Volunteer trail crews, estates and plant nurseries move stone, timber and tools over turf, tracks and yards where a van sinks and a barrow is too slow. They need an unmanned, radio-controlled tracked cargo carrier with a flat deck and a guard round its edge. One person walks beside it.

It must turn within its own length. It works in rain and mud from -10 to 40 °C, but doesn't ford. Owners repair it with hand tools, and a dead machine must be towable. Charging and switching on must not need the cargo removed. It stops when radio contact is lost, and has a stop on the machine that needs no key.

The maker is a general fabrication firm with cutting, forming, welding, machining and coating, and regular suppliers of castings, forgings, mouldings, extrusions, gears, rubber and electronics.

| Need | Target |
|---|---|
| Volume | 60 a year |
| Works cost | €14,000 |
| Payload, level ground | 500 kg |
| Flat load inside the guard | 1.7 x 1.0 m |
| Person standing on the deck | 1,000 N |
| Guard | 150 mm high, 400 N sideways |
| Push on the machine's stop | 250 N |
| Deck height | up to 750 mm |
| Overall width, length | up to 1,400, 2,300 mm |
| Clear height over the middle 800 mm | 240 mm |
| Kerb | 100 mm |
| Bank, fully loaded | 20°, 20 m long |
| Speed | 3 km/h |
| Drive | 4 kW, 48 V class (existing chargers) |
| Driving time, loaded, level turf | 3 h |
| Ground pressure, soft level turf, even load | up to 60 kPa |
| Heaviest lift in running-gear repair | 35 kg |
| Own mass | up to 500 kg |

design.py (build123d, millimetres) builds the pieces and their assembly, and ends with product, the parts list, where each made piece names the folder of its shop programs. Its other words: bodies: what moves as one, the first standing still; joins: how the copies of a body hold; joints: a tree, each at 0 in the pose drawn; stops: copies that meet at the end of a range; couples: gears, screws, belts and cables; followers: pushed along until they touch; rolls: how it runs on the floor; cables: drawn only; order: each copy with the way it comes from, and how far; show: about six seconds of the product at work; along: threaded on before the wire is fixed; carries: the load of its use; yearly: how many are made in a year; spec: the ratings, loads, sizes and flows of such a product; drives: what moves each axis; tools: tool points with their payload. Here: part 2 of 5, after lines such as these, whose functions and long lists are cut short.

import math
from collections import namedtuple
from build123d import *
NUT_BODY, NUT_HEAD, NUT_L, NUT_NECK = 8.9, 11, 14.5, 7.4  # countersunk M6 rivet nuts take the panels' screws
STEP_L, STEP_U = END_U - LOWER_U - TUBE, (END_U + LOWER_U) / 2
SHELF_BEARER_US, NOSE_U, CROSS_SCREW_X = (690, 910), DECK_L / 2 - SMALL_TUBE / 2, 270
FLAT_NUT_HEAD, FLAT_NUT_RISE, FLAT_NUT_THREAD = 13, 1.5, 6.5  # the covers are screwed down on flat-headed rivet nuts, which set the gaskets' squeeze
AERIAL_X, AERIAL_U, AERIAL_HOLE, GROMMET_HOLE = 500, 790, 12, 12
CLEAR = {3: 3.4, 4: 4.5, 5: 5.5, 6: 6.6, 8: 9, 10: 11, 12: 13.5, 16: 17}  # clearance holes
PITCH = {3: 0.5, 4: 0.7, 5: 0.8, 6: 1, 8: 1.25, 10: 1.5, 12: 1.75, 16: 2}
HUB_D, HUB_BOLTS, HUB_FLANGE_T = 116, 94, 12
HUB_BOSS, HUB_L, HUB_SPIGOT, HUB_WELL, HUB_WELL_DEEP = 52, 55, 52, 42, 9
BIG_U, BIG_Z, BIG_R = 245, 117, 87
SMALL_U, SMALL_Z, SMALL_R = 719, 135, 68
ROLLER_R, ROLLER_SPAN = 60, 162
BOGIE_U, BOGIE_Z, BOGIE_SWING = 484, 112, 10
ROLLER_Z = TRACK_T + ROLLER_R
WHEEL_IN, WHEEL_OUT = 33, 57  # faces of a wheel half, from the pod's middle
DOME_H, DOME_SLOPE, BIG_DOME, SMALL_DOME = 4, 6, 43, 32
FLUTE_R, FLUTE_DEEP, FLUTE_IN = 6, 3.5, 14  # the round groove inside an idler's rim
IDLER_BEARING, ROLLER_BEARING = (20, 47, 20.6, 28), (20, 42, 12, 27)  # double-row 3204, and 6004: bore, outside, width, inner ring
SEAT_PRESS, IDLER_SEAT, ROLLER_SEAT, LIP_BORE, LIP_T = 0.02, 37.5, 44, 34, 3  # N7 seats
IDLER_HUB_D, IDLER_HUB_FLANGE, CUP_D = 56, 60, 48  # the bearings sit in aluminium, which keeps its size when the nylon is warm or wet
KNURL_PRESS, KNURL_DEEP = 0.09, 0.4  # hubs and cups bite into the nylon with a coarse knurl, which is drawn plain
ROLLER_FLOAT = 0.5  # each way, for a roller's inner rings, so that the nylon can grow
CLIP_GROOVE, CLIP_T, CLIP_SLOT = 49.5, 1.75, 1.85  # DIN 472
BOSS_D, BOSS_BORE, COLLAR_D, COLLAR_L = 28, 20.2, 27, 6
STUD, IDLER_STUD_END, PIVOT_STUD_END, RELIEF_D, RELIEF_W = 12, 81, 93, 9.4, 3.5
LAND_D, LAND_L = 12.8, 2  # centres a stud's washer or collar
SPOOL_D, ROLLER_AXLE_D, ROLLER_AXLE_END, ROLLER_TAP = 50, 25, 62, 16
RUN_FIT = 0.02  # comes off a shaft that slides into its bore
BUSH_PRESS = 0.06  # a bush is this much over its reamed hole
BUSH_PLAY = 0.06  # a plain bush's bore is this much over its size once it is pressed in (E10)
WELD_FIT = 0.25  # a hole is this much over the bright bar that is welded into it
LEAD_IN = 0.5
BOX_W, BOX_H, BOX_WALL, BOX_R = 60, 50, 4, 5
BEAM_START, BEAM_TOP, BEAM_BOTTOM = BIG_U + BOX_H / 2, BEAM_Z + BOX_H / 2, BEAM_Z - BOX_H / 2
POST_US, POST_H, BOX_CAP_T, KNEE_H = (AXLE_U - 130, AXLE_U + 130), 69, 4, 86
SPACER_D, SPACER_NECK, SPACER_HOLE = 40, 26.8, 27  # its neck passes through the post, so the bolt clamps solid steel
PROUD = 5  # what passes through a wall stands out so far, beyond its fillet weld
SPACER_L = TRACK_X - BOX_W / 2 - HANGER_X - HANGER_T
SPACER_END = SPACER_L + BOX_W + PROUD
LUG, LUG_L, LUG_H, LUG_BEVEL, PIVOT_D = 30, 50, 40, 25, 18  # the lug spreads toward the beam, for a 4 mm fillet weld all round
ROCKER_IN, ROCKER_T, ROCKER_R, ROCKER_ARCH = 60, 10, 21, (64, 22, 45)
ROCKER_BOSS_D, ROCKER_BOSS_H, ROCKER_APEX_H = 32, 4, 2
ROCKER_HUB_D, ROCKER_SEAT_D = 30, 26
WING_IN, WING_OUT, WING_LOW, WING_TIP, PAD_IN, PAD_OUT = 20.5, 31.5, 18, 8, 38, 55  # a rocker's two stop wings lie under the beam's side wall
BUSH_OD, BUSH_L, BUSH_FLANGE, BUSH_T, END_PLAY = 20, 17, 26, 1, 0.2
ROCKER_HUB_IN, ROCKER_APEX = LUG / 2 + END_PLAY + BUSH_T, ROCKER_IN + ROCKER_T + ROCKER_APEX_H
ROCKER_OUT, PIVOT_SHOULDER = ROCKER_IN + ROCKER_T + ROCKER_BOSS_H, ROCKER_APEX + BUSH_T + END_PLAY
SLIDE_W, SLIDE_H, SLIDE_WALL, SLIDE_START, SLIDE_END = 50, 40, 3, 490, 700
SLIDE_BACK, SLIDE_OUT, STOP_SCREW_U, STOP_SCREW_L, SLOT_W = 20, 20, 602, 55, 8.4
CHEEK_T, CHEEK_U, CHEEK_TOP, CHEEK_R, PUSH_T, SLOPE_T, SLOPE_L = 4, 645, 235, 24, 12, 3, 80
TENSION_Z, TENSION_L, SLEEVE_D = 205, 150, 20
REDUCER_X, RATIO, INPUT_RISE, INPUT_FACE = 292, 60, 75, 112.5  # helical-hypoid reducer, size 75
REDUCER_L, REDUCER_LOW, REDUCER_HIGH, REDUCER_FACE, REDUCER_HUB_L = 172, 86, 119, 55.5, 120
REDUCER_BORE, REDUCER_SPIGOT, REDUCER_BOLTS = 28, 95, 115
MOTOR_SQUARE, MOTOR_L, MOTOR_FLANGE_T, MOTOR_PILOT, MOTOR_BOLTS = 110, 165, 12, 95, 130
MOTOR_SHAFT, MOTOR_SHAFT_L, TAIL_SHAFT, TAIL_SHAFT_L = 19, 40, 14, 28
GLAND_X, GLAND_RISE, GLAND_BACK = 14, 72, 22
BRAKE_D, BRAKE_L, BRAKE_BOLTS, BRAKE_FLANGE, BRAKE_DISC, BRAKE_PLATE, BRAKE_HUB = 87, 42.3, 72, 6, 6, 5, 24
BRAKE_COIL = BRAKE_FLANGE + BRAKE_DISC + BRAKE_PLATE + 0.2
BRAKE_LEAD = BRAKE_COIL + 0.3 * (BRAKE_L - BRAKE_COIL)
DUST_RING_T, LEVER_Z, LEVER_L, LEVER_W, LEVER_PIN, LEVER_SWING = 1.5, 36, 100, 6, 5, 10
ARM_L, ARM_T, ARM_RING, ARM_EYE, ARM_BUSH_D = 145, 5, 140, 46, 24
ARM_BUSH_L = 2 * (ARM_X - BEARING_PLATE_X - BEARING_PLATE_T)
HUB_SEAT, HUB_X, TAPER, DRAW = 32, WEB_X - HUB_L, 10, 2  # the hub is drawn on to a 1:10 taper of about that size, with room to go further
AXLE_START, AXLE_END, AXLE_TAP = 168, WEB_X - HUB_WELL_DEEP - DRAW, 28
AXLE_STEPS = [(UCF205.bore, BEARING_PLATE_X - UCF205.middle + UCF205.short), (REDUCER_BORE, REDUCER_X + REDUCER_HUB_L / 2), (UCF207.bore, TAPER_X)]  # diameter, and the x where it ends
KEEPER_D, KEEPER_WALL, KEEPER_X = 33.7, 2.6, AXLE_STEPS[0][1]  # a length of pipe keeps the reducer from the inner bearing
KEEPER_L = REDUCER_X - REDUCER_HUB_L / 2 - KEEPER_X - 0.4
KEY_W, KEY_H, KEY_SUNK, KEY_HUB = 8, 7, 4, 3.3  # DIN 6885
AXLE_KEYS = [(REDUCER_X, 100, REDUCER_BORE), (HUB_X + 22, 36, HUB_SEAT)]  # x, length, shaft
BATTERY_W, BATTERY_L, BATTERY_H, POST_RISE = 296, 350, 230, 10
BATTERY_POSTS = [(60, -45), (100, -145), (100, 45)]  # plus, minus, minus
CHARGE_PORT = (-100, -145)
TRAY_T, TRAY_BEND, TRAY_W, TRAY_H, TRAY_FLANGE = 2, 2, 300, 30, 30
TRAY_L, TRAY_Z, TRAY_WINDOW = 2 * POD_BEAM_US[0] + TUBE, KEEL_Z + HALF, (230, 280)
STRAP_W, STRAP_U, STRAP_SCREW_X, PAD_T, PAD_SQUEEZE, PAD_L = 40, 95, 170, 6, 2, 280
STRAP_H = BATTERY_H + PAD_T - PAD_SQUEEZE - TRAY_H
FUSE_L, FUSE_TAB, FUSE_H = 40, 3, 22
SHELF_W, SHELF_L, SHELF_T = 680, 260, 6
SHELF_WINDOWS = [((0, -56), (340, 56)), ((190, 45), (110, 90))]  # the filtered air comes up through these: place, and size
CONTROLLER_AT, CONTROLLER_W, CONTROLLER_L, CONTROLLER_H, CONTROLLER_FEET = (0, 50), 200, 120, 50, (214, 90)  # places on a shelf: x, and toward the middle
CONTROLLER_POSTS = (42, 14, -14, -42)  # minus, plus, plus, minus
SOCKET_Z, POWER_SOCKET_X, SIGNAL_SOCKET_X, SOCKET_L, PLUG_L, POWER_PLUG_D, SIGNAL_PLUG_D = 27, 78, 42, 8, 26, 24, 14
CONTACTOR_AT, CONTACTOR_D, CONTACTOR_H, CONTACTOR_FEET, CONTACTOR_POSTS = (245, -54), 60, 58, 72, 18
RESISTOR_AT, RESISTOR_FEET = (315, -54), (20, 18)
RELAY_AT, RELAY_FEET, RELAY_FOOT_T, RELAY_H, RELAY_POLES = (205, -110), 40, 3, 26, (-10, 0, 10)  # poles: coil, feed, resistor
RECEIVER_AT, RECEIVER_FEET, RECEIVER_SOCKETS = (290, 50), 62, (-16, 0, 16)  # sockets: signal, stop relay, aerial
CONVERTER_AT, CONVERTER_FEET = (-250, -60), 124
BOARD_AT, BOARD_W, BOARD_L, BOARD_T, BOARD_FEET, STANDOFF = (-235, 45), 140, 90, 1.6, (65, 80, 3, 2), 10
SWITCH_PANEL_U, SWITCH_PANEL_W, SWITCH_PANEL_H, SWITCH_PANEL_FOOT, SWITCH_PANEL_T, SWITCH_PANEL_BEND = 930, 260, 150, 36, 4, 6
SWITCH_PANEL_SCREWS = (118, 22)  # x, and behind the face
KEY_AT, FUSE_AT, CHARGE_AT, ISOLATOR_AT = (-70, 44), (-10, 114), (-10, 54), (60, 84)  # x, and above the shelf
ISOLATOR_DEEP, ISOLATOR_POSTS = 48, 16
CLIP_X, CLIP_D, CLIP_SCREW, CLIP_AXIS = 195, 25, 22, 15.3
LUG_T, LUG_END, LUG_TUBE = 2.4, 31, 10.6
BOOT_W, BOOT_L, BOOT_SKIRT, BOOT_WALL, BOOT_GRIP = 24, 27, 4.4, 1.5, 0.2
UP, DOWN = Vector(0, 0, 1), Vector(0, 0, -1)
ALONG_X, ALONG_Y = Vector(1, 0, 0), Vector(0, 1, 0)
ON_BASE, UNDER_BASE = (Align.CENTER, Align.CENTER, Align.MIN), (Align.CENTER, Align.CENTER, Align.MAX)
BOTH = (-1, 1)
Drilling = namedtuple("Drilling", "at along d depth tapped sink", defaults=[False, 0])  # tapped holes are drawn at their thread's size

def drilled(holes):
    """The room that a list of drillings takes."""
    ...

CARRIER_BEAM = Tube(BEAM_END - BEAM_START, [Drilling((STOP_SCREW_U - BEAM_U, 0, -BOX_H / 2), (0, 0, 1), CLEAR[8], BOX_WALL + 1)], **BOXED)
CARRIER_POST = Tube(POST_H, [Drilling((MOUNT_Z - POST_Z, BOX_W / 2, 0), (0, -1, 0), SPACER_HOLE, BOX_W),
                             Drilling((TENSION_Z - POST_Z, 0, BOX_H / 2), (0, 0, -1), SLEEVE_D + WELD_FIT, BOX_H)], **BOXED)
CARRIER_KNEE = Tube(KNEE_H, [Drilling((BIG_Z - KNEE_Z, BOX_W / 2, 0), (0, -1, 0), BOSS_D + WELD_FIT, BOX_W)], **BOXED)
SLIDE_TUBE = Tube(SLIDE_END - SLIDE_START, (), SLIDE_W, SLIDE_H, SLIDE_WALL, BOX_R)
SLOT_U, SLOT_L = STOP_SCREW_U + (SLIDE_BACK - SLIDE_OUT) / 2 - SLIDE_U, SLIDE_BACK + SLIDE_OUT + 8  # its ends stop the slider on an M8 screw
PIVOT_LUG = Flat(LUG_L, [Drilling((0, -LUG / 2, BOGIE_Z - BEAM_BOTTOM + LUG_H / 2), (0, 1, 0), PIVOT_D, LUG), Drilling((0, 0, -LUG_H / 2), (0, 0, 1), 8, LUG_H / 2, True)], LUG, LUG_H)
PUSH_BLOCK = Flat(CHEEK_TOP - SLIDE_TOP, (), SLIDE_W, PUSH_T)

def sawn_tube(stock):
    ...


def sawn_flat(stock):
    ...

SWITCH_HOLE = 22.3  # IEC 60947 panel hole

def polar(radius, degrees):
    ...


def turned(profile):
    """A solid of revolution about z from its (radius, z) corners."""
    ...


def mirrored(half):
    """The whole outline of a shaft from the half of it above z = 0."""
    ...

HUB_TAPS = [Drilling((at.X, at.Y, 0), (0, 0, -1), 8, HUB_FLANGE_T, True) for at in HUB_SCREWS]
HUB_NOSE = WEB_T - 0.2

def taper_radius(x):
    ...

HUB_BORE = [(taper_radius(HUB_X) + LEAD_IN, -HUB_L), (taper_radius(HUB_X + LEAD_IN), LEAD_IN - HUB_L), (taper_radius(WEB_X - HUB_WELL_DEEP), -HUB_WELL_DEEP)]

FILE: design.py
def make_sprocket_hub():
    """z = 0 is the face that the sprocket lies on."""
    with BuildPart() as hub:
        add(turned([*HUB_BORE[::-1], (HUB_BOSS / 2 - 1, -HUB_L), (HUB_BOSS / 2, 1 - HUB_L), (HUB_BOSS / 2, -HUB_FLANGE_T - 3), (HUB_BOSS / 2 + 3, -HUB_FLANGE_T),
                    (HUB_D / 2, -HUB_FLANGE_T), (HUB_D / 2, 0), (HUB_SPIGOT / 2, 0), (HUB_SPIGOT / 2, HUB_NOSE - LEAD_IN), (HUB_SPIGOT / 2 - LEAD_IN, HUB_NOSE),
                    (HUB_WELL / 2, HUB_NOSE), (HUB_WELL / 2, -HUB_WELL_DEEP)]))
        Box(KEY_W, HUB_SEAT / 2 + KEY_HUB, 2 * HUB_L, align=(Align.CENTER, Align.MIN, Align.CENTER), mode=Mode.SUBTRACT)
        add(drilled(HUB_TAPS), mode=Mode.SUBTRACT)
    return hub.part


def axle_outline():
    """(radius, z) along the drive axle, z being the product's x."""
    points, start = [], AXLE_START
    for d, end in AXLE_STEPS:
        r = (d - RUN_FIT) / 2
        points += [(r - LEAD_IN, start), (r, start + LEAD_IN), (r, end)]
        start = end
    return points + [(taper_radius(AXLE_END - LEAD_IN), AXLE_END - LEAD_IN), (taper_radius(AXLE_END) - LEAD_IN, AXLE_END)]


def make_drive_axle():
    with BuildPart() as axle:
        add(turned([(0, AXLE_START), *axle_outline(), (0, AXLE_END)]))
        for x, length, shaft in AXLE_KEYS:
            with BuildSketch(Plane(origin=(0, shaft / 2 - KEY_SUNK, x), x_dir=UP, z_dir=ALONG_Y)):
                SlotOverall(length, KEY_W)
            extrude(amount=KEY_H, mode=Mode.SUBTRACT)
        add(tapped_end(AXLE_END, 12, AXLE_TAP), mode=Mode.SUBTRACT)
    return axle.part


def make_reducer_spacer():
    with BuildPart() as pipe:
        Cylinder(KEEPER_D / 2, KEEPER_L, align=ON_BASE)
        Hole(KEEPER_D / 2 - KEEPER_WALL)
    return pipe.part


def tap_drill(size):
    return {4: 3.3, 5: 4.2, 6: 5, 8: 6.8, 10: 8.5, 12: 10.2, 3: 2.5}[size]


def drilled_depth(size, thread):
    return thread + 4 * PITCH[size]


def tapped_end(face, size, thread):
    """The room of a blind tapped hole in a shaft's upper end, with the drill's point."""
    core, floor = tap_drill(size) / 2, face - drilled_depth(size, thread)
    return turned([(0, floor - core * math.tan(math.radians(20))), (core, floor), (core, face - thread), (size / 2, face - thread), (size / 2, face), (0, face)])


DOME_TOP, CUP_FLOOR = WHEEL_OUT + DOME_H, ROLLER_SEAT - LIP_T


def idler_hub_outline():
    """(radius, z) from the inner face: inside are lead-in, circlip groove, bearing seat and lip; outside the knurled body, and the flange that takes the guide horns' push."""
    seat, lip, body = (IDLER_BEARING[1] - SEAT_PRESS) / 2, IDLER_SEAT + IDLER_BEARING[2], IDLER_HUB_D / 2
    inside = [(seat + LEAD_IN, WHEEL_IN), (seat, WHEEL_IN + LEAD_IN), (seat, IDLER_SEAT - CLIP_SLOT), (CLIP_GROOVE / 2, IDLER_SEAT - CLIP_SLOT), (CLIP_GROOVE / 2, IDLER_SEAT),
              (seat, IDLER_SEAT), (seat, lip), (LIP_BORE / 2 + 2, lip), (LIP_BORE / 2 + 2, DOME_TOP)]
    outside = [(body - LEAD_IN, WHEEL_IN), (body, WHEEL_IN + LEAD_IN), (body, DOME_TOP - LIP_T), (IDLER_HUB_FLANGE / 2, DOME_TOP - LIP_T), (IDLER_HUB_FLANGE / 2, DOME_TOP)]
    return inside, outside


def make_idler_hub():
    inside, outside = idler_hub_outline()
    return turned(inside + outside[::-1])


def idler_bore():
    """(radius, z) through an idler half, from its outer face: the recess for the hub's flange, then the hub's seat."""
    seat, recess, floor = (IDLER_HUB_D - KNURL_PRESS) / 2, IDLER_HUB_FLANGE / 2 + 0.2, DOME_TOP - LIP_T
    return [(recess, DOME_TOP), (recess, floor), (seat + LEAD_IN, floor), (seat, floor - LEAD_IN), (seat, WHEEL_IN)]


def idler(radius, dome):
    """One wheel half; z = 0 is the middle of the pod."""
    with BuildPart() as wheel:
        add(turned([*idler_bore()[::-1], (dome, DOME_TOP), (dome + DOME_SLOPE, WHEEL_OUT), (radius - 2, WHEEL_OUT), (radius, WHEEL_OUT - 2), (radius, WHEEL_IN + 2), (radius - 2, WHEEL_IN)]))
        with Locations((0, 0, WHEEL_OUT + FLUTE_R - FLUTE_DEEP)):
            Torus(radius - FLUTE_IN, FLUTE_R, mode=Mode.SUBTRACT)
    return wheel.part


def make_large_idler():
    return idler(BIG_R, BIG_DOME)


def make_small_idler():
    return idler(SMALL_R, SMALL_DOME)


def stepped_bore(d, floor):
    """(radius, z) from a roller's face: lead-in, seat and shoulder."""
    return [(d / 2 + LEAD_IN, WHEEL_OUT), (d / 2, WHEEL_OUT - LEAD_IN), (d / 2, floor), (LIP_BORE / 2, floor)]


ROLLER_BORE, CUP_BORE = stepped_bore(CUP_D - KNURL_PRESS, CUP_FLOOR), stepped_bore(ROLLER_BEARING[1] - SEAT_PRESS, ROLLER_SEAT)


def make_roller():
    """A spool: its two rims run either side of the track's guide horns."""
    half = [*ROLLER_BORE[::-1], (ROLLER_R - 2, WHEEL_OUT), (ROLLER_R, WHEEL_OUT - 2), (ROLLER_R, WHEEL_IN), (SPOOL_D / 2, WHEEL_IN)]
    with BuildPart() as roller:
        add(turned(half + [(r, -z) for r, z in reversed(half)]))
    return roller.part


def make_roller_cup():
    return turned([*CUP_BORE, (LIP_BORE / 2, CUP_FLOOR), (CUP_D / 2 - LEAD_IN, CUP_FLOOR), (CUP_D / 2, CUP_FLOOR + LEAD_IN), (CUP_D / 2, WHEEL_OUT)])


def studded_end(d, shoulder, end):
    """(radius, z) of a shaft's end: the seat with its lead-in, the washer's land, a thread relief, and the stud for an M12 nut, which is tightened to 40 N m."""
    r, stud, land = (d - RUN_FIT) / 2, STUD / 2, shoulder + LAND_L
    return [(r, shoulder - LEAD_IN), (r - LEAD_IN, shoulder), (LAND_D / 2, shoulder), (LAND_D / 2, land), (RELIEF_D / 2, land), (RELIEF_D / 2, land + RELIEF_W),
            (stud, land + RELIEF_W), (stud, end - 1.3), (stud - 1.3, end), (0, end)]


IDLER_SHOULDER = IDLER_SEAT + IDLER_BEARING[2] - 0.5  # short of the collar, so that the nut clamps the inner rings


def make_idler_axle():
    return turned(mirrored(studded_end(IDLER_BEARING[0], IDLER_SHOULDER, IDLER_STUD_END)))


def make_pivot_pin():
    return turned(mirrored(studded_end(PIVOT_D, PIVOT_SHOULDER, PIVOT_STUD_END)))


def roller_axle_end():
    r, shoulder = (ROLLER_BEARING[0] - RUN_FIT) / 2, ROLLER_SEAT - ROLLER_FLOAT
    return [(ROLLER_AXLE_D / 2, shoulder), (r, shoulder), (r, ROLLER_AXLE_END - LEAD_IN), (r - LEAD_IN, ROLLER_AXLE_END), (0, ROLLER_AXLE_END)]


def make_roller_axle():
    hole = tapped_end(ROLLER_AXLE_END, 8, ROLLER_TAP)
    with BuildPart() as axle:
        add(turned(mirrored(roller_axle_end())))
        with Locations(Rot(0, 0, 0), Rot(180, 0, 0)):
            add(hole, mode=Mode.SUBTRACT)
    return axle.part


Sleeve = namedtuple("Sleeve", "d bore length tapped", defaults=[False])
IDLER_BOSS = Sleeve(BOSS_D, BOSS_BORE, 2 * IDLER_SEAT)
AXLE_COLLAR = Sleeve(COLLAR_D, 13, COLLAR_L)
SCREW_SLEEVE = Sleeve(SLEEVE_D, 12, BOX_H + 2 * PROUD, True)


def sleeve(size):
    with BuildPart() as bush:
        Cylinder(size.d / 2, size.length, align=ON_BASE)
        chamfer(bush.edges().filter_by(GeomType.CIRCLE), LEAD_IN)
        Hole(size.bore / 2)
    return bush.part


def make_idler_boss():
    return sleeve(IDLER_BOSS)


def make_axle_collar():
    return sleeve(AXLE_COLLAR)


def spacer_outline():
    """(radius, z) from the hanger plate outward: the body, then the neck that is welded into both walls of the post."""
    body, neck, end = SPACER_D / 2, SPACER_NECK / 2, SPACER_END
    return [(body - LEAD_IN, 0), (body, LEAD_IN), (body, SPACER_L), (neck, SPACER_L), (neck, end - LEAD_IN), (neck - LEAD_IN, end)]


def make_pod_spacer():
    return turned([(CLEAR[16] / 2, 0), *spacer_outline(), (CLEAR[16] / 2, SPACER_END)])


def make_screw_sleeve():
    return sleeve(SCREW_SLEEVE)


ROCKER_ENDS = [(s * ROLLER_SPAN / 2, ROLLER_Z - BOGIE_Z) for s in BOTH]
ROCKER_SEAT = ROLLER_SEAT + ROLLER_BEARING[2] + ROLLER_FLOAT  # the face that keeps a bearing's inner ring
ROCKER_SEAT_DEEP = ROLLER_AXLE_END - ROCKER_SEAT  # the screw draws the axle's end on to the seat's floor
SINK_D = {6: 13.44, 8: 17.92}  # ISO 10642


def wing_outline():
    """One stop wing, from the pivot outward. Its pad lies flat on the beam at the end of the swing."""
    swing = math.radians(BOGIE_SWING)
    near, far = ((BEAM_BOTTOM - BOGIE_Z - u * math.sin(swing)) / math.cos(swing) for u in (PAD_IN, PAD_OUT))
    return [(WING_TIP, -WING_LOW), (PAD_OUT, far - WING_TIP), (PAD_OUT, far), (PAD_IN, near), (PAD_IN - 3, near - 2)]


def rocker_casting(stock=0):
    """The boomerang with its bosses and hub; origin on the pivot, in the middle of the pod. stock stands on the faces that are milled."""
    lean = math.degrees(math.atan2(BOGIE_Z - ROLLER_Z, ROLLER_SPAN / 2))
    with BuildPart() as rocker:
        with BuildSketch(Plane.XY.offset(ROCKER_IN)) as outline:
            for s, (u, z) in zip(BOTH, ROCKER_ENDS):
                with Locations((u / 2, z / 2)):
                    SlotCenterToCenter(math.hypot(u, z), 2 * ROCKER_R, rotation=-s * lean)
            with Locations((0, -ROCKER_ARCH[2])):
                Ellipse(*ROCKER_ARCH[:2], mode=Mode.SUBTRACT)
        extrude(amount=ROCKER_T)
        fillet(rocker.faces().sort_by(Axis.Z)[-1].edges(), 3)
        with Locations(*[(u, z, ROCKER_IN + ROCKER_T) for u, z in ROCKER_ENDS]):
            Cone(ROCKER_BOSS_D / 2, ROCKER_BOSS_D / 2 - ROCKER_BOSS_H, ROCKER_BOSS_H, align=ON_BASE)
        with Locations((0, 0, ROCKER_IN + ROCKER_T)):
            Cylinder(ROCKER_HUB_D / 2, ROCKER_APEX_H + stock, align=ON_BASE)
        fillet(rocker.edges(Select.LAST).filter_by(GeomType.CIRCLE).group_by(Axis.Z)[0], 1)
        with Locations(*[(u, z, ROCKER_IN) for u, z in ROCKER_ENDS]):
            Cylinder(ROCKER_SEAT_D / 2, ROCKER_IN - ROCKER_SEAT + stock, align=UNDER_BASE)
        fillet(rocker.edges(Select.LAST).filter_by(GeomType.CIRCLE).group_by(Axis.Z)[-1], 1.5)
        with Locations((0, 0, WING_IN)):
            Cylinder(ROCKER_HUB_D / 2, ROCKER_IN - WING_IN, align=ON_BASE)
        fillet(rocker.edges(Select.LAST).filter_by(GeomType.CIRCLE).group_by(Axis.Z)[-1], 1.5)
        with BuildSketch(Plane.XY.offset(WING_IN)):
            Polygon(*wing_outline(), *[(-u, z) for u, z in reversed(wing_outline())], align=None)
        extrude(amount=WING_OUT - WING_IN)
        fillet(rocker.edges(Select.LAST).filter_by(GeomType.CIRCLE).group_by(Axis.Z)[-1], 1)
        with Locations((0, 0, WING_IN)):
            Cylinder(BUSH_FLANGE / 2, WING_IN - ROCKER_HUB_IN + stock, align=UNDER_BASE)  # only this nose comes near the lug, below its weld
        fillet(rocker.edges(Select.LAST).filter_by(GeomType.CIRCLE).group_by(Axis.Z)[-1], 1)
    return rocker.part


def make_rocker():
    with BuildPart() as rocker:
        add(rocker_casting())
        Cylinder(BUSH_OD / 2, 2 * ROCKER_OUT, mode=Mode.SUBTRACT)
        with Locations((0, 0, ROCKER_HUB_IN)):
            Cone(BUSH_OD / 2 + LEAD_IN, BUSH_OD / 2, LEAD_IN, align=ON_BASE, mode=Mode.SUBTRACT)
        with Locations((0, 0, ROCKER_APEX)):
            Cone(BUSH_OD / 2, BUSH_OD / 2 + LEAD_IN, LEAD_IN, align=UNDER_BASE, mode=Mode.SUBTRACT)
        with BuildSketch(Plane.XY.offset(ROCKER_SEAT)):  # the axles' seats are open below, and the load keeps them home
            with Locations(*[(u, z - ROCKER_R) for u, z in ROCKER_ENDS]):
                SlotCenterToCenter(2 * ROCKER_R, ROLLER_BEARING[0], rotation=90)
        extrude(amount=ROCKER_SEAT_DEEP, mode=Mode.SUBTRACT)
        with Locations(*[(u, z, ROCKER_OUT) for u, z in ROCKER_ENDS]):
            CounterSinkHole(CLEAR[8] / 2, SINK_D[8] / 2, counter_sink_angle=90)
    return rocker.part


def make_carrier_beam():
    return sawn_tube(CARRIER_BEAM)


def make_carrier_post():
    return sawn_tube(CARRIER_POST)


def make_carrier_knee():
    return sawn_tube(CARRIER_KNEE)


def make_pivot_lug():
    with BuildPart() as lug:
        with BuildSketch(Plane.XZ):
            Trapezoid(LUG_L + LUG_H * math.tan(math.radians(LUG_BEVEL)), LUG_H, 90 - LUG_BEVEL, rotation=180)
        extrude(amount=LUG / 2, both=True)
        add(drilled(PIVOT_LUG.holes), mode=Mode.SUBTRACT)
    return lug.part


def make_push_block():
    return sawn_flat(PUSH_BLOCK)


def make_carrier_cap():
    with BuildPart() as cap:
        with BuildSketch():
            RectangleRounded(BOX_W, BOX_H, BOX_R)
        extrude(amount=BOX_CAP_T)
    return cap.part


def make_slide_tube():
    with BuildPart() as tube:
        add(sawn_tube(SLIDE_TUBE))
        with BuildSketch(Plane.XY.offset(-SLIDE_H / 2)):
            with Locations((SLOT_U, 0)):
                SlotOverall(SLOT_L, SLOT_W)
        extrude(amount=SLIDE_WALL, mode=Mode.SUBTRACT)
    return tube.part


CHEEK_KNEE = Vector(CHEEK_U + PUSH_T - SMALL_U, CHEEK_TOP - SMALL_Z)  # where the slope begins, from the small idler's axis
SLOPE_NORMAL = math.degrees(math.atan2(CHEEK_KNEE.Y, CHEEK_KNEE.X) - math.acos(CHEEK_R / CHEEK_KNEE.length))


def make_slider_cheek():
    """Origin on the small idler's axis."""
    front, low = CHEEK_U - SMALL_U, BEAM_BOTTOM - SMALL_Z
    with BuildPart() as cheek:
        with BuildSketch():
            Polygon((front, low), polar(CHEEK_R, 255), polar(CHEEK_R, SLOPE_NORMAL), CHEEK_KNEE, (front, CHEEK_KNEE.Y), align=None)
            Circle(CHEEK_R)
            Circle((BOSS_D + WELD_FIT) / 2, mode=Mode.SUBTRACT)
        extrude(amount=CHEEK_T / 2, both=True)
    return cheek.part


def make_slider_cover():
    with BuildPart() as cover:
        Box(SLOPE_L, SLIDE_W, SLOPE_T, align=(Align.MIN, Align.CENTER, Align.MAX))
    return cover.part


ARM_SCREWS = [polar(REDUCER_BOLTS / 2, 45 + 90 * k) for k in range(4)]


def make_torque_arm():
    flank = math.degrees(math.acos((ARM_RING - ARM_EYE) / 2 / ARM_L))
    with BuildPart() as arm:
        with BuildSketch():
            Circle(ARM_RING / 2)
            Polygon(polar(ARM_RING / 2, -flank), polar(ARM_EYE / 2, -flank) + (ARM_L, 0), polar(ARM_EYE / 2, flank) + (ARM_L, 0), polar(ARM_RING / 2, flank), align=None)
            with Locations((ARM_L, 0)):
                Circle(ARM_EYE / 2)
                Circle(ARM_BUSH_D / 2, mode=Mode.SUBTRACT)
            Circle(REDUCER_SPIGOT / 2 + 0.2, mode=Mode.SUBTRACT)  # on the size 75 reducer's spigot
            with Locations(*ARM_SCREWS):
                Circle(CLEAR[8] / 2, mode=Mode.SUBTRACT)
        extrude(amount=ARM_T / 2, both=True)
    return arm.part


# ================================================================ battery tray, shelves and switch panel
HAT_REACH = TRAY_W / 2 + TRAY_T + TRAY_FLANGE
CLINCH_HOLE = 8.7
STRAP_SCREWS = [(s * STRAP_SCREW_X, e * STRAP_U) for e in BOTH for s in BOTH]


def folded(corners, length, thickness=TRAY_T, radius=TRAY_BEND):
    """Sheet bent along y; corners are the (x, z) of its middle line."""
    with BuildPart() as sheet:
        with BuildSketch(Plane.XZ):
            with BuildLine():
                FilletPolyline(*corners, radius=radius + thickness / 2)
            trace(line_width=thickness)
        extrude(amount=length / 2, both=True)
    return sheet.part


def hat(rise, length):
    wall, mid = (TRAY_W + TRAY_T) / 2, TRAY_T / 2
    return folded([(-HAT_REACH, rise + mid), (-wall, rise + mid), (-wall, mid), (wall, mid), (wall, rise + mid), (HAT_REACH, rise + mid)], length)


def make_battery_tray():
    with BuildPart() as tray:
        add(hat(TRAY_H, TRAY_L))
        with Locations(*STRAP_SCREWS):
            Hole(CLINCH_HOLE / 2)
        with BuildSketch():
            RectangleRounded(*TRAY_WINDOW, TRAY_H)  # lets the cooling air at the battery
        extrude(amount=TRAY_T, mode=Mode.SUBTRACT)
    return tray.part


def make_battery_strap():
    """Drawn on its back, as it is bent."""
    with BuildPart() as strap:
        add(hat(STRAP_H, STRAP_W))
        with Locations(*[(s * STRAP_SCREW_X, 0) for s in BOTH]):
            Hole(CLEAR[6] / 2)
    return strap.part


def make_battery_pad():
    with BuildPart() as pad:
        Box(PAD_L, STRAP_W, PAD_T, align=ON_BASE)
    return pad.part


def spread(centre, across, along=0):
    """Two or four places about a centre."""
    return [(centre[0] + a * across / 2, centre[1] + b * along / 2) for b in (BOTH if along else (0,)) for a in BOTH]


CONTROLLER_SCREWS = spread(CONTROLLER_AT, *CONTROLLER_FEET)
CONTACTOR_SCREWS = spread(CONTACTOR_AT, CONTACTOR_FEET)
PANEL_FOOT_SCREWS = spread((0, STEP_U - SWITCH_PANEL_U + SWITCH_PANEL_SCREWS[1]), 2 * SWITCH_PANEL_SCREWS[0])
CONVERTER_SCREWS = spread(CONVERTER_AT, CONVERTER_FEET)
RECEIVER_SCREWS = spread(RECEIVER_AT, RECEIVER_FEET)
RELAY_SCREWS = spread(RELAY_AT, RELAY_FEET)
RESISTOR_SCREWS = spread(RESISTOR_AT, *RESISTOR_FEET)[::3]
BOARD_HOLES = [tuple(at.position)[:2] for at in GridLocations(*BOARD_FEET).local_locations]
BOARD_SCREWS = [(BOARD_AT[0] + x, BOARD_AT[1] + y) for x, y in BOARD_HOLES]
SHELF_SCREWS = spread((0, 0), 2 * CROSS_SCREW_X, SHELF_BEARER_US[1] - SHELF_BEARER_US[0])
SHELF_TAPS = [Drilling((x, y, 0), (0, 0, -1), size, SHELF_T, True) for size, places in
              ((5, CONTROLLER_SCREWS + CONTACTOR_SCREWS + PANEL_FOOT_SCREWS), (4, CONVERTER_SCREWS + RECEIVER_SCREWS + RELAY_SCREWS), (3, RESISTOR_SCREWS + BOARD_SCREWS)) for x, y in places]


def make_shelf():
    """Aluminium, to spread the controller's heat; its top is z = 0, and y points to the middle of the hull."""
    with BuildPart() as shelf:
        with BuildSketch():
            RectangleRounded(SHELF_W, SHELF_L, 8)
            with Locations(*SHELF_SCREWS):
                Circle(CLEAR[6] / 2, mode=Mode.SUBTRACT)
            for middle, size in SHELF_WINDOWS:
                with Locations(middle):
                    RectangleRounded(*size, 15, mode=Mode.SUBTRACT)
        extrude(amount=-SHELF_T)
        add(drilled(SHELF_TAPS), mode=Mode.SUBTRACT)
    return shelf.part


PANEL_HOLES = [(KEY_AT, SWITCH_HOLE), (ISOLATOR_AT, SWITCH_HOLE), (CHARGE_AT, 20.2), (FUSE_AT, 12.2)]
KEY_NOTCH = (3.2, 12.95)


def make_switch_panel():
    """Origin under the middle of its face; the foot points to +x, the face spans y."""
    mid = SWITCH_PANEL_T / 2
    with BuildPart() as panel:
        add(folded([(mid, SWITCH_PANEL_H), (mid, mid), (SWITCH_PANEL_FOOT, mid)], SWITCH_PANEL_W, SWITCH_PANEL_T, SWITCH_PANEL_BEND))
        with BuildSketch(Plane.YZ):
            for (x, z), d in PANEL_HOLES:
                with Locations((-x, z)):
                    Circle(d / 2)
            with Locations((-KEY_AT[0], KEY_AT[1])):
                Rectangle(*KEY_NOTCH, align=(Align.CENTER, Align.MIN))
        extrude(amount=SWITCH_PANEL_T, mode=Mode.SUBTRACT)
        with Locations(*[(SWITCH_PANEL_SCREWS[1], s * SWITCH_PANEL_SCREWS[0]) for s in BOTH]):
            Hole(CLEAR[5] / 2)
    return panel.part


def make_control_board():
    with BuildPart() as board:
        with BuildSketch():
            RectangleRounded(BOARD_W, BOARD_L, 3)
            with Locations(*BOARD_HOLES):
                Circle(1.6, mode=Mode.SUBTRACT)
        extrude(amount=BOARD_T)
    return board.part


# ================================================================ standard parts
CAP_HEADS = {3: (5.5, 2.5), 4: (7, 3), 5: (8.5, 4), 6: (10, 5), 8: (13, 6), 10: (16, 8), 12: (18, 10)}  # ISO 4762: head, key
HEXAGONS = {4: (7, 2.8, 3.2), 5: (8, 3.5, 4.7), 8: (13, 5.3, 6.8), 12: (18, 7.5, 10.8), 16: (24, 10, 14.8)}  # across flats, bolt's head, nut


def shank(size, length):
    with BuildPart() as bar:
        Cylinder(size / 2, length, align=UNDER_BASE)
        chamfer(bar.edges().sort_by(Axis.Z)[0], min(0.6, 0.12 * size))
    return bar.part


def socket(key, top, depth):
    with BuildPart() as room:
        with BuildSketch(Plane.XY.offset(top)):
            RegularPolygon(key / 2, 6, major_radius=False)
        extrude(amount=-depth)
    return room.part


def hexagon(across, height):
    corner, edge = across / math.sqrt(3), 0.062 * across
    blank = turned([(0, 0), (across / 2, 0), (corner + 0.1, edge), (corner + 0.1, height - edge), (across / 2, height), (0, height)])
    with BuildPart() as head:
        with BuildSketch():
            RegularPolygon(corner, 6)
        extrude(amount=height)
        add(blank, mode=Mode.INTERSECT)
    return head.part


def make_cap_screw(size, length):
    head, key = CAP_HEADS[size]
    with BuildPart() as screw:
        Cylinder(head / 2, size, align=ON_BASE)
        chamfer(screw.edges().sort_by(Axis.Z)[-1], 0.09 * size)
        add(shank(size, length))
        add(socket(key, size, 0.55 * size), mode=Mode.SUBTRACT)
    return screw.part


def make_countersunk_screw(size, length):
    head, key = SINK_D[size] / 2, {6: 4, 8: 5}[size]
    with BuildPart() as screw:
        Cone(size / 2, head, head - size / 2, align=UNDER_BASE)
        add(shank(size, length))
        add(socket(key, 0, 0.44 * size), mode=Mode.SUBTRACT)
    return screw.part


def make_set_screw(size, length):
    with BuildPart() as screw:
        add(shank(size, length))
        add(socket(size / 2, 0, 0.39 * length), mode=Mode.SUBTRACT)
    return screw.part


def make_hex_bolt(size, length):
    with BuildPart() as bolt:
        add(hexagon(*HEXAGONS[size][:2]))
        add(shank(size, length))
    return bolt.part


def make_nut(size, locking=False):
    across, _, height = HEXAGONS[size]
    with BuildPart() as nut:
        add(hexagon(across, height))
        if locking:
            with Locations((0, 0, height)):
                Cone(0.47 * across, 0.4 * across, 1.8 if size == 4 else 0.3 * size, align=ON_BASE)
        Hole(size / 2)
    return nut.part


def make_washer(bore, outside, thickness):
    with BuildPart() as washer:
        Cylinder(outside / 2, thickness, align=ON_BASE)
        Hole(bore / 2)
    return washer.part


def make_clinch_nut():
    return turned([(3, -0.9), (CLINCH_HOLE / 2, -0.9), (CLINCH_HOLE / 2, 0), (5.5, 0), (5.5, 4), (3, 4)])


def make_rivet_nut():
    """As it is before its neck is folded."""
    return turned([(3.15, 0), (NUT_HEAD / 2, 0), (NUT_BODY / 2, (NUT_BODY - NUT_HEAD) / 2), (NUT_BODY / 2, -NUT_L), (3, -NUT_L), (3, -NUT_NECK), (3.15, -NUT_NECK)])


def make_flat_rivet_nut(length):
    """As it is before its neck is folded."""
    head, body, neck, start = FLAT_NUT_HEAD / 2, NUT_BODY / 2, 3.6, FLAT_NUT_THREAD - length
    return turned([(neck, FLAT_NUT_RISE), (head, FLAT_NUT_RISE), (head, 0), (body, 0), (body, -length), (3, -length), (3, start), (neck, start)])


def make_standoff():
    with BuildPart() as standoff:
        add(socket(5.5, STANDOFF, STANDOFF))
        Cylinder(1.5, 6, align=UNDER_BASE)
        with Locations((0, 0, STANDOFF)):
            Cylinder(1.5, 6, align=UNDER_BASE, mode=Mode.SUBTRACT)
    return standoff.part


def make_key(width, height, length):
    with BuildPart() as key:
        with BuildSketch():
            SlotOverall(length, width)
        extrude(amount=height)
        chamfer(key.faces().filter_by(Axis.Z).edges(), 0.25)
    return key.part


def make_inner_ring(bearing):
    bore, _, width, rim = bearing
    return make_washer(bore, rim, width)


def make_outer_ring(bearing):
    """With its balls and seals, which lie a little deep."""
    _, outside, width, rim = bearing
    r, seal = outside / 2, outside / 2 - 2.7
    return turned([(rim / 2 + 0.05, 0.3), (seal, 0.3), (seal, 0), (r, 0), (r, width), (seal, width), (seal, width - 0.3), (rim / 2 + 0.05, width - 0.3)])


def make_circlip():
    outer, band, lug, gap, eye = CLIP_GROOVE / 2, 4.4, 6.4, 7.3, 2.5
    reach, across = outer - lug + eye, gap / 2 + eye
    turn = math.asin(across / reach)
    with BuildPart() as ring:
        with BuildSketch():
            Circle(outer + band)
            with Locations((0, -0.2 * band)):
                Circle(outer - 0.8 * band, mode=Mode.SUBTRACT)
            with Locations(Rot(0, 0, math.degrees(turn)) * Pos(-gap / 4, -outer)):
                Rectangle(2 * eye + gap / 2, 2 * lug)
            mirror(about=Plane.YZ)
            Circle(outer, mode=Mode.INTERSECT)
            Rectangle(gap, 2 * outer, align=(Align.CENTER, Align.MAX), mode=Mode.SUBTRACT)
            with Locations(*[(s * across, -reach * math.cos(turn)) for s in BOTH]):
                Circle(eye / 2, mode=Mode.SUBTRACT)
        extrude(amount=CLIP_T)
    return ring.part


def make_pivot_bush():
    """Drawn free; the rocker closes its bore by as much as it squeezes its outside."""
    r, bore, tip = (BUSH_OD + BUSH_PRESS) / 2, (PIVOT_D + BUSH_PLAY + BUSH_PRESS) / 2, BUSH_T - BUSH_L
    return turned([(bore, tip), (r - 0.45, tip), (r, tip + 0.8), (r, 0), (BUSH_FLANGE / 2, 0), (BUSH_FLANGE / 2, BUSH_T), (bore, BUSH_T)])


def make_arm_bush():
    """Rubber between two steel sleeves; the inner one is the longer."""
    half = [(5.1, ARM_BUSH_L / 2), (8, ARM_BUSH_L / 2), (8, 10), (ARM_BUSH_D / 2 - 0.5, 10), ((ARM_BUSH_D + BUSH_PRESS) / 2, 9)]
    return turned(half + [(r, -z) for r, z in reversed(half)])

def make_flange_housing(unit):
    with BuildPart() as housing:
        with BuildSketch():
            RectangleRounded(unit.side, unit.side, (unit.side - unit.bolts) / 2)
        extrude(amount=unit.flange)
        fillet(housing.edges().group_by(Axis.Z)[-1], 1.5)
        with Locations((0, 0, unit.flange)):
            Cone(unit.hub / 2 - 0.5, 0.46 * unit.hub, unit.height - unit.flange, align=ON_BASE)
        with Locations(Pos(0, 0, (unit.flange + unit.height) / 2 + 1) * Rot(-90, 0, 0)):  # grease nipple
            Cylinder(3.5, unit.hub / 2 + 4, align=ON_BASE)
            Cylinder(2.2, unit.hub / 2 + 8, align=ON_BASE)
        with Locations((0, 0, unit.middle)):
            Sphere(unit.seat / 2 + 0.05, mode=Mode.SUBTRACT)
        Cylinder(0.42 * unit.side, 0.7 * unit.flange, mode=Mode.SUBTRACT)
        with GridLocations(unit.bolts, unit.bolts, 2, 2):
            Hole(unit.hole / 2)
    return housing.part


def make_insert_outer_ring(unit):
    with BuildPart() as ring:
        with Locations((0, 0, unit.middle)):
            Sphere(unit.seat / 2)
            Cylinder(unit.seat, unit.width, mode=Mode.INTERSECT)
            Hole(unit.rim / 2 + 0.05)
    return ring.part


def grub_taps(unit):
    height = UP * (unit.middle - unit.short + unit.ring - unit.end)
    return [Drilling(tuple(polar(unit.rim / 2, turn) + height), tuple(polar(-1, turn)), unit.grub, (unit.rim - unit.bore) / 2 + 1, True) for turn in (30, 150)]


def make_insert_inner_ring(unit):
    with BuildPart() as ring:
        with Locations((0, 0, unit.middle - unit.short)):
            Cylinder(unit.rim / 2, unit.ring, align=ON_BASE)
        chamfer(ring.edges().filter_by(GeomType.CIRCLE), 0.6)
        Hole(unit.bore / 2)
        add(drilled(grub_taps(unit)), mode=Mode.SUBTRACT)
    return ring.part


# ---------------------------------------------------------------- reducer: output along z, input toward -x
MOTOR_SCREWS = [polar(MOTOR_BOLTS / 2, 45 + 90 * k) for k in range(4)]
INPUT_PLANE = Plane(origin=(-INPUT_FACE, INPUT_RISE, 0), x_dir=(0, 0, -1), z_dir=ALONG_X)
REDUCER_TAPS = ([Drilling((at.X, at.Y, s * REDUCER_FACE), (0, 0, -s), 8, 14, True) for s in BOTH for at in ARM_SCREWS]
                + [Drilling(tuple(INPUT_PLANE.from_local_coords(at)), (1, 0, 0), 8, MOTOR_FLANGE_T, True) for at in MOTOR_SCREWS])
PINION_OUTLINE = [(15, 4.5), (15, 12), (17.5, 12), (17.5, 55), (15, 55), (15, 168), (10, 168), (10, 188)]  # radius, and depth from the input face
WHEEL_OUTLINE = [(22.5, REDUCER_HUB_L / 2), (22.5, 20), (30, 20), (30, 14), (59.5, 14)]


def make_reducer_housing():
    pinion_room = turned([(0, 0), (15.05, 0), (15.05, 11.95), (17.55, 11.95), (17.55, 55.05), (16.5, 55.05), (16.5, 168.05), (10.05, 168.05), (10.05, 189), (0, 189)])
    with BuildPart() as housing:
        with BuildSketch():
            with Locations((0, (REDUCER_HIGH - REDUCER_LOW) / 2)):
                RectangleRounded(REDUCER_L, REDUCER_LOW + REDUCER_HIGH, 12)
        extrude(amount=45, both=True)
        for side in BOTH:  # sunk panels between rim, wheel case and input case
            with BuildSketch(Plane.XY.offset(side * 45)):
                with Locations((0, (REDUCER_HIGH - REDUCER_LOW) / 2)):
                    RectangleRounded(REDUCER_L - 16, REDUCER_LOW + REDUCER_HIGH - 16, 6)
            extrude(amount=-side * 15, mode=Mode.SUBTRACT)
        Cylinder(ARM_RING / 2, 2 * REDUCER_FACE)
        Cylinder(REDUCER_SPIGOT / 2, 2 * REDUCER_FACE + 6)
        with Locations(INPUT_PLANE.location):
            Cylinder(38, INPUT_FACE + REDUCER_L / 2 + 2, align=ON_BASE)
        with BuildSketch(INPUT_PLANE):
            RectangleRounded(MOTOR_SQUARE, MOTOR_SQUARE, 10)
        extrude(amount=MOTOR_FLANGE_T)
        with Locations(INPUT_PLANE.location):
            Cylinder(MOTOR_PILOT / 2, 4, align=ON_BASE, mode=Mode.SUBTRACT)
            add(pinion_room, mode=Mode.SUBTRACT)
        Cylinder(65, 40.1, mode=Mode.SUBTRACT)
        Hole(22.55)
        add(drilled(REDUCER_TAPS), mode=Mode.SUBTRACT)
    return housing.part


def make_reducer_wheel():
    half = [(REDUCER_BORE / 2, REDUCER_HUB_L / 2), *WHEEL_OUTLINE]
    with BuildPart() as wheel:
        add(turned(half + [(r, -z) for r, z in reversed(half)]))
        Box(KEY_W, REDUCER_BORE / 2 + KEY_HUB, REDUCER_HUB_L, align=(Align.CENTER, Align.MIN, Align.CENTER), mode=Mode.SUBTRACT)
    return wheel.part


def make_reducer_pinion():
    """Along z from the input face, like the motor's shaft that goes into it."""
    with BuildPart() as pinion:
        add(turned([(0, MOTOR_SHAFT_L + 3), (MOTOR_SHAFT / 2, MOTOR_SHAFT_L + 3), (MOTOR_SHAFT / 2, PINION_OUTLINE[0][1]), *PINION_OUTLINE, (0, PINION_OUTLINE[-1][1])]))
        Box(6, MOTOR_SHAFT / 2 + 2.8, MOTOR_SHAFT_L + 3, align=(Align.CENTER, Align.MIN, Align.MIN), mode=Mode.SUBTRACT)
    return pinion.part


# ---------------------------------------------------------------- motor and brake: the motor's shaft points to +z from its flange
BRAKE_SCREWS = [polar(BRAKE_BOLTS / 2, 90 + 120 * k) for k in range(3)]
MOTOR_TAPS = [Drilling((at.X, -at.Y, -MOTOR_L), (0, 0, 1), 4, 10, True) for at in BRAKE_SCREWS]
STACK = (-120, -30)  # the stator's ends
MOTOR_KEY_Z, TAIL_KEY_Z = 22, -MOTOR_L - 15


def make_motor_housing():
    room = turned([(0, 4), (10.05, 4), (10.05, -14), (46, -14), (46, 13 - MOTOR_L), (8.55, 13 - MOTOR_L), (8.55, -MOTOR_L), (0, -MOTOR_L)])
    with BuildPart() as housing:
        with BuildSketch():
            RectangleRounded(MOTOR_SQUARE, MOTOR_SQUARE, 10)
            with Locations(*MOTOR_SCREWS):
                Circle(CLEAR[8] / 2, mode=Mode.SUBTRACT)
        extrude(amount=-MOTOR_FLANGE_T)
        Cylinder(MOTOR_PILOT / 2 - 0.02, 3, align=ON_BASE)
        Cylinder(MOTOR_SQUARE / 2 - 1, MOTOR_L, align=UNDER_BASE)
        with BuildSketch(Plane.XY.offset(STACK[1])):
            with PolarLocations(MOTOR_SQUARE / 2 - 1, 20, start_angle=9):
                Rectangle(8, 7)
        extrude(amount=STACK[0] - STACK[1] - 20, mode=Mode.SUBTRACT)  # cooling fins
        with Locations((0, GLAND_RISE - 5, -GLAND_BACK - 45)):
            Box(60, 42, 54)  # terminal box
        for x, d in ((-GLAND_X, 22), (GLAND_X, 16)):
            with BuildSketch(Plane.XY.offset(-GLAND_BACK)):
                with Locations((x, GLAND_RISE)):
                    RegularPolygon(d / 2, 6, major_radius=False)
            extrude(amount=-18)
        add(room, mode=Mode.SUBTRACT)
        add(drilled(MOTOR_TAPS), mode=Mode.SUBTRACT)
    return housing.part


def make_motor_stator():
    return turned([(29, STACK[0]), (31, STACK[0] - 11), (43, STACK[0] - 11), (43, STACK[0]), (46, STACK[0]), (46, STACK[1]), (43, STACK[1]), (43, STACK[1] + 11), (31, STACK[1] + 11), (29, STACK[1])])


def make_motor_rotor():
    front, tail = (MOTOR_SHAFT - RUN_FIT) / 2, (TAIL_SHAFT - RUN_FIT) / 2
    with BuildPart() as rotor:
        add(turned([(0, -MOTOR_L - TAIL_SHAFT_L), (tail - LEAD_IN, -MOTOR_L - TAIL_SHAFT_L), (tail, LEAD_IN - MOTOR_L - TAIL_SHAFT_L), (tail, -MOTOR_L), (8.5, -MOTOR_L), (8.5, 13.05 - MOTOR_L),
                    (12, 13.05 - MOTOR_L), (12, STACK[0]), (28.5, STACK[0]), (28.5, STACK[1]), (12, STACK[1]), (12, -14.05), (10, -14.05), (10, 3), (front, 3),
                    (front, MOTOR_SHAFT_L - LEAD_IN), (front - LEAD_IN, MOTOR_SHAFT_L), (0, MOTOR_SHAFT_L)]))
        with BuildSketch(Plane(origin=(0, MOTOR_SHAFT / 2 - 3.5, MOTOR_KEY_Z), x_dir=UP, z_dir=ALONG_Y)):
            SlotOverall(32, 6)
        extrude(amount=6, mode=Mode.SUBTRACT)
        with BuildSketch(Plane(origin=(0, 3 - TAIL_SHAFT / 2, TAIL_KEY_Z), x_dir=UP, z_dir=-ALONG_Y)):
            SlotOverall(16, 5)
        extrude(amount=5, mode=Mode.SUBTRACT)
    return rotor.part


def make_motor_encoder():
    with BuildPart() as encoder:
        with Locations((0, 0, 13 - MOTOR_L)):
            Cylinder(26, 14, align=ON_BASE)
        Hole(12.3)
    return encoder.part


def make_brake_body():
    with BuildPart() as body:
        with Locations((0, 0, BRAKE_COIL)):
            Cylinder(BRAKE_D / 2, BRAKE_L - BRAKE_COIL, align=ON_BASE)
        chamfer(body.edges().group_by(Axis.Z)[-1], 0.9)
        Cylinder(BRAKE_D / 2, BRAKE_FLANGE, align=ON_BASE)
        with Locations(*BRAKE_SCREWS):
            Cylinder(4, BRAKE_COIL + 1, align=ON_BASE)
            Hole(2.15)
        Hole(BRAKE_HUB / 2 + 0.5)
        with Locations((0, -BRAKE_D / 2, BRAKE_LEAD)):
            Box(4.2, 6, 2.6, mode=Mode.SUBTRACT)
        with Locations(*[(s * BRAKE_D / 2, 0, LEVER_Z) for s in BOTH]):
            Cylinder(LEVER_PIN / 2 + 0.05, 2 * LEVER_PIN, rotation=(0, 90, 0), mode=Mode.SUBTRACT)
    return body.part


def make_brake_dust_ring():
    with BuildPart() as ring:
        with Locations((0, 0, BRAKE_FLANGE / 2)):
            Cylinder(BRAKE_D / 2 + DUST_RING_T, BRAKE_COIL, align=ON_BASE)
        Hole(BRAKE_D / 2)
    return ring.part


def make_brake_lever():
    """Latched over, it lifts the brake without current, so that a dead carrier can be pushed. Origin on its pivot."""
    inside = BRAKE_D / 2 + 1.5
    with BuildPart() as lever:
        with BuildSketch():
            Circle(inside + 3)
            Circle(inside, mode=Mode.SUBTRACT)
            with Locations((0, LEVER_PIN)):
                Rectangle(2 * LEVER_L, LEVER_L, align=(Align.CENTER, Align.MIN), mode=Mode.SUBTRACT)
        extrude(amount=LEVER_W / 2, both=True)
        with Locations(*[(s * (inside + 2 - LEVER_PIN * 0.8), 0) for s in BOTH]):
            Cylinder(LEVER_PIN / 2, LEVER_PIN * 1.6, rotation=(0, 90, 0))
        with Locations((0, -inside - 1)):
            Cylinder(LEVER_PIN / 2, LEVER_L - inside, rotation=(90, 0, 0), align=ON_BASE)
        with Locations((0, -LEVER_L)):
            Sphere(LEVER_W)
    return lever.part


def make_brake_plate():
    with BuildPart() as plate:
        with Locations((0, 0, BRAKE_FLANGE + BRAKE_DISC)):
            Cylinder(BRAKE_D / 2 - 0.5, BRAKE_PLATE, align=ON_BASE)
        Hole(BRAKE_HUB / 2 + 0.5)
        with Locations(*BRAKE_SCREWS):
            Hole(4.2)
    return plate.part


def make_brake_disc():
    with BuildPart() as disc:
        with Locations((0, 0, BRAKE_FLANGE)):
            Cylinder(BRAKE_BOLTS / 2 - 5, BRAKE_DISC, align=ON_BASE)
            Cylinder(BRAKE_HUB / 2, 18, align=ON_BASE)
        Hole(TAIL_SHAFT / 2)
        Box(5, TAIL_SHAFT / 2 + 2.3, BRAKE_L, align=(Align.CENTER, Align.MIN, Align.MIN), mode=Mode.SUBTRACT)
    return disc.part


def make_brake_leads():
    with BuildPart() as leads:
        with BuildSketch(Plane.XZ.offset(BRAKE_D / 2 - 3)):
            with Locations((0, BRAKE_LEAD)):
                SlotOverall(3.4, 1.6)
        extrude(amount=17.5)
    return leads.part


# ---------------------------------------------------------------- electrics: each stands on z = 0
def terminal_posts(places, base):
    """M8 terminal posts on a face, and their tapped holes."""
    with BuildPart() as posts:
        with Locations(*[(x, y, base) for x, y in places]):
            Cylinder(9, POST_RISE, align=ON_BASE)
    return posts.part, [Drilling((x, y, base + POST_RISE), (0, 0, -1), 8, 13, True) for x, y in places]


BATTERY_TERMINALS = terminal_posts(BATTERY_POSTS, BATTERY_H)
FUSE_TERMINALS = terminal_posts([(FUSE_L, 0)], FUSE_H - POST_RISE)
CONTROLLER_TERMINALS = terminal_posts([(0, y) for y in CONTROLLER_POSTS], CONTROLLER_H)
CONTACTOR_TERMINALS = terminal_posts([(0, s * CONTACTOR_POSTS) for s in BOTH], CONTACTOR_H)
ISOLATOR_TERMINALS = terminal_posts([(0, s * ISOLATOR_POSTS) for s in BOTH], ISOLATOR_DEEP - POST_RISE)
SOCKETS = [(s * x, d) for s in BOTH for x, d in ((POWER_SOCKET_X, POWER_PLUG_D), (SIGNAL_SOCKET_X, SIGNAL_PLUG_D))] + [(0, SIGNAL_PLUG_D)]


def make_battery():
    with BuildPart() as pack:
        Box(BATTERY_W, BATTERY_L, BATTERY_H, align=ON_BASE)
        fillet(pack.edges().filter_by(Axis.Z), 10)
        chamfer(pack.faces().filter_by(Axis.Z).edges(), 3)
        with Locations(*[(s * BATTERY_W / 2, 0, BATTERY_H - 40) for s in BOTH]):
            Box(40, 110, 30, mode=Mode.SUBTRACT)  # hand holds
        with Locations((*CHARGE_PORT, BATTERY_H)):
            Cylinder(10, POST_RISE, align=ON_BASE)
        add(BATTERY_TERMINALS[0])
        add(drilled(BATTERY_TERMINALS[1]), mode=Mode.SUBTRACT)
    return pack.part


def make_main_fuse():
    with BuildPart() as fuse:
        with BuildSketch():
            with Locations((FUSE_L / 2, 0)):
                SlotCenterToCenter(FUSE_L, 20)
            Circle(4.2, mode=Mode.SUBTRACT)
        extrude(amount=FUSE_TAB)
        with Locations((FUSE_L, 0)):
            Box(24, 24, FUSE_H - POST_RISE, align=ON_BASE)
        add(FUSE_TERMINALS[0])
        add(drilled(FUSE_TERMINALS[1]), mode=Mode.SUBTRACT)
    return fuse.part


def footed_box(size, foot_span, foot_t, screws, hole):
    """A case on a base plate that stands out at both ends."""
    with BuildPart() as case:
        Box(*size, align=ON_BASE)
        fillet(case.edges().filter_by(Axis.Z), 3)
        with BuildSketch():
            RectangleRounded(foot_span, size[1], 3)
            with Locations(*screws):
                Circle(hole / 2, mode=Mode.SUBTRACT)
        extrude(amount=foot_t)
    return case.part


def make_controller():
    with BuildPart() as controller:
        add(footed_box((CONTROLLER_W, CONTROLLER_L, CONTROLLER_H), CONTROLLER_FEET[0] + 16, 5, spread((0, 0), *CONTROLLER_FEET), CLEAR[5]))
        with Locations(*[(s * x, 0, CONTROLLER_H) for s in BOTH for x in range(45, 95, 9)]):
            Box(5, CONTROLLER_L, 12, mode=Mode.SUBTRACT)  # fins
        for x, d in SOCKETS:
            with Locations(Plane(origin=(x, CONTROLLER_L / 2, SOCKET_Z), x_dir=-ALONG_X, z_dir=ALONG_Y).location):
                Cylinder(d / 2, SOCKET_L, align=ON_BASE)
                add(plug_nose(d), mode=Mode.SUBTRACT)
        add(CONTROLLER_TERMINALS[0])
        add(drilled(CONTROLLER_TERMINALS[1]), mode=Mode.SUBTRACT)
    return controller.part


def plug_nose(d):
    """The keyed part of a plug that goes into its socket."""
    with BuildPart() as nose:
        Cylinder(d / 2 - 2.5, SOCKET_L, align=ON_BASE)
        Box(2, d / 2 - 1.2, SOCKET_L, align=(Align.CENTER, Align.MIN, Align.MIN))
    return nose.part


def make_plug(d):
    with BuildPart() as plug:
        add(plug_nose(d))
        add(turned([(0, SOCKET_L), (d / 2 + 1, SOCKET_L), (d / 2 + 1, SOCKET_L + 9), (d / 2 - 1, SOCKET_L + 10), (d / 2 - 3, PLUG_L), (0, PLUG_L)]))
    return plug.part


def make_contactor():
    with BuildPart() as contactor:
        Cylinder(CONTACTOR_D / 2, CONTACTOR_H, align=ON_BASE)
        chamfer(contactor.edges().sort_by(Axis.Z)[-1], 2)
        with BuildSketch():
            SlotCenterToCenter(CONTACTOR_FEET, 16)
            with GridLocations(CONTACTOR_FEET, 0, 2, 1):
                Circle(CLEAR[5] / 2, mode=Mode.SUBTRACT)
        extrude(amount=5)
        with Locations((0, CONTACTOR_D / 2, 20)):
            Box(14, 12, 8)  # socket of the coil
        add(CONTACTOR_TERMINALS[0])
        add(drilled(CONTACTOR_TERMINALS[1]), mode=Mode.SUBTRACT)
    return contactor.part


def make_resistor():
    with BuildPart() as resistor:
        with BuildSketch():
            Rectangle(RESISTOR_FEET[0] + 8, RESISTOR_FEET[1] + 10)
            with Locations(*spread((0, 0), *RESISTOR_FEET)[::3]):
                Circle(CLEAR[3] / 2, mode=Mode.SUBTRACT)
        extrude(amount=2)
        Box(13, 28, 14, align=ON_BASE)
        with Locations((0, 0, 8)):
            Cylinder(1.2, 48, rotation=(90, 0, 0))  # solder tags
    return resistor.part


def make_relay():
    with BuildPart() as relay:
        add(footed_box((30, 28, RELAY_H), RELAY_FEET + 10, RELAY_FOOT_T, spread((0, 0), RELAY_FEET), CLEAR[4]))
        with Locations(*[(x, 0, RELAY_H) for x in RELAY_POLES]):
            Box(6, 8, 4, align=ON_BASE)
    return relay.part


def make_receiver():
    with BuildPart() as receiver:
        add(footed_box((50, 34, 16), RECEIVER_FEET + 10, 2, spread((0, 0), RECEIVER_FEET), CLEAR[4]))
        with Locations(*[(x, 0, 16) for x in RECEIVER_SOCKETS]):
            Cylinder(4, 6, align=ON_BASE)
    return receiver.part


CONVERTER_POLES = (-30, -12, 12, 30)  # 48 V minus and plus, 24 V minus and plus


def make_converter():
    with BuildPart() as converter:
        add(footed_box((110, 64, 32), CONVERTER_FEET + 12, 2, spread((0, 0), CONVERTER_FEET), CLEAR[4]))
        with Locations(*[(x, 16, 32) for x in CONVERTER_POLES]):
            Box(12, 12, 8, align=ON_BASE)
    return converter.part


def make_cable_lug():
    with BuildPart() as lug:
        with BuildSketch():
            Circle(8)
            Rectangle(8.1, 16, align=(Align.MIN, Align.CENTER))
            Circle(4.2, mode=Mode.SUBTRACT)
        extrude(amount=LUG_T)
        with BuildSketch(Plane.YZ.offset(8)):
            with Locations((0, LUG_T / 2)):
                RectangleRounded(16, LUG_T, 0.2 * LUG_T)
        with BuildSketch(Plane.YZ.offset(16)):
            with Locations((0, LUG_TUBE / 2)):
                RectangleRounded(LUG_TUBE, LUG_TUBE, LUG_TUBE / 2 - 0.02)
        loft()
        with BuildSketch(Plane.YZ.offset(16)):
            with Locations((0, LUG_TUBE / 2)):
                Circle(LUG_TUBE / 2)
                Circle(4.1, mode=Mode.SUBTRACT)
        extrude(amount=LUG_END - 16)
    return lug.part


def make_terminal_boot():
    """Grips the screw's head, and hoods the lug; z = 0 is under the washer."""
    seat, head = M8_WASHER[2] + 8, CAP_HEADS[8][0]
    with BuildPart() as boot:
        for wall, mode in ((0, Mode.ADD), (BOOT_WALL, Mode.SUBTRACT)):
            with BuildSketch(Plane.XY.offset(-BOOT_SKIRT)):
                Circle(BOOT_W / 2 - wall)
                Rectangle(BOOT_L, BOOT_W - 2 * wall, align=(Align.MIN, Align.CENTER))
            extrude(amount=BOOT_SKIRT + seat + BOOT_WALL - wall, mode=mode)
        with Locations((0, 0, seat)):
            Cylinder(head / 2 + BOOT_WALL, 6, align=UNDER_BASE)
            Cylinder(head / 2 - BOOT_GRIP, 6, align=UNDER_BASE, mode=Mode.SUBTRACT)
    return boot.part


def make_clip_band():
    r, bend, upper = CLIP_AXIS - 0.5, 2, 1.7
    fall = math.degrees(math.asin((CLIP_AXIS - upper - bend) / (r + bend)))
    toe, end = (r + bend) * math.cos(math.radians(fall)), CLIP_SCREW + 7.5
    with BuildPart() as band:
        with BuildLine(Plane.XZ) as path:
            Line((end, 0.5), (0, 0.5))
            CenterArc((0, CLIP_AXIS), r, -90, -270 - fall)
            CenterArc((toe, upper + bend), bend, 180 - fall, 90 + fall)
            Line((toe, upper), (end, upper))
        with BuildSketch(Plane(origin=(end, 0, 0.5), x_dir=ALONG_Y, z_dir=-ALONG_X)):
            Rectangle(15, 1)
        sweep(path=path.line)
        with Locations((CLIP_SCREW, 0)):
            Cylinder(3.2, 10, mode=Mode.SUBTRACT)
    return band.part


def make_clip_liner():
    with BuildPart() as liner:
        with BuildSketch(Plane.YZ):
            with Locations((0, 1)):
                Rectangle(17.4, CLIP_AXIS - CLIP_D / 2 - 1, align=(Align.CENTER, Align.MIN))
        revolve(axis=Axis((0, 0, CLIP_AXIS), ALONG_Y), revolution_arc=302)
    return liner.part


def make_grommet(panel, blind=False, bore=4):
    """The panel's outer face is z = 0."""
    hole, flange, lip = GROMMET_HOLE / 2, 8, 2
    mouth = [(bore, lip - 0.8), (0, lip - 0.8), (0, lip)] if blind else [(bore, lip)]
    return turned([*mouth, (flange - 0.8, lip), (flange, lip - 0.8), (flange, 0), (hole, 0), (hole, -panel), (flange, -panel), (flange - 0.8, -panel - lip), (bore, -panel - lip)])
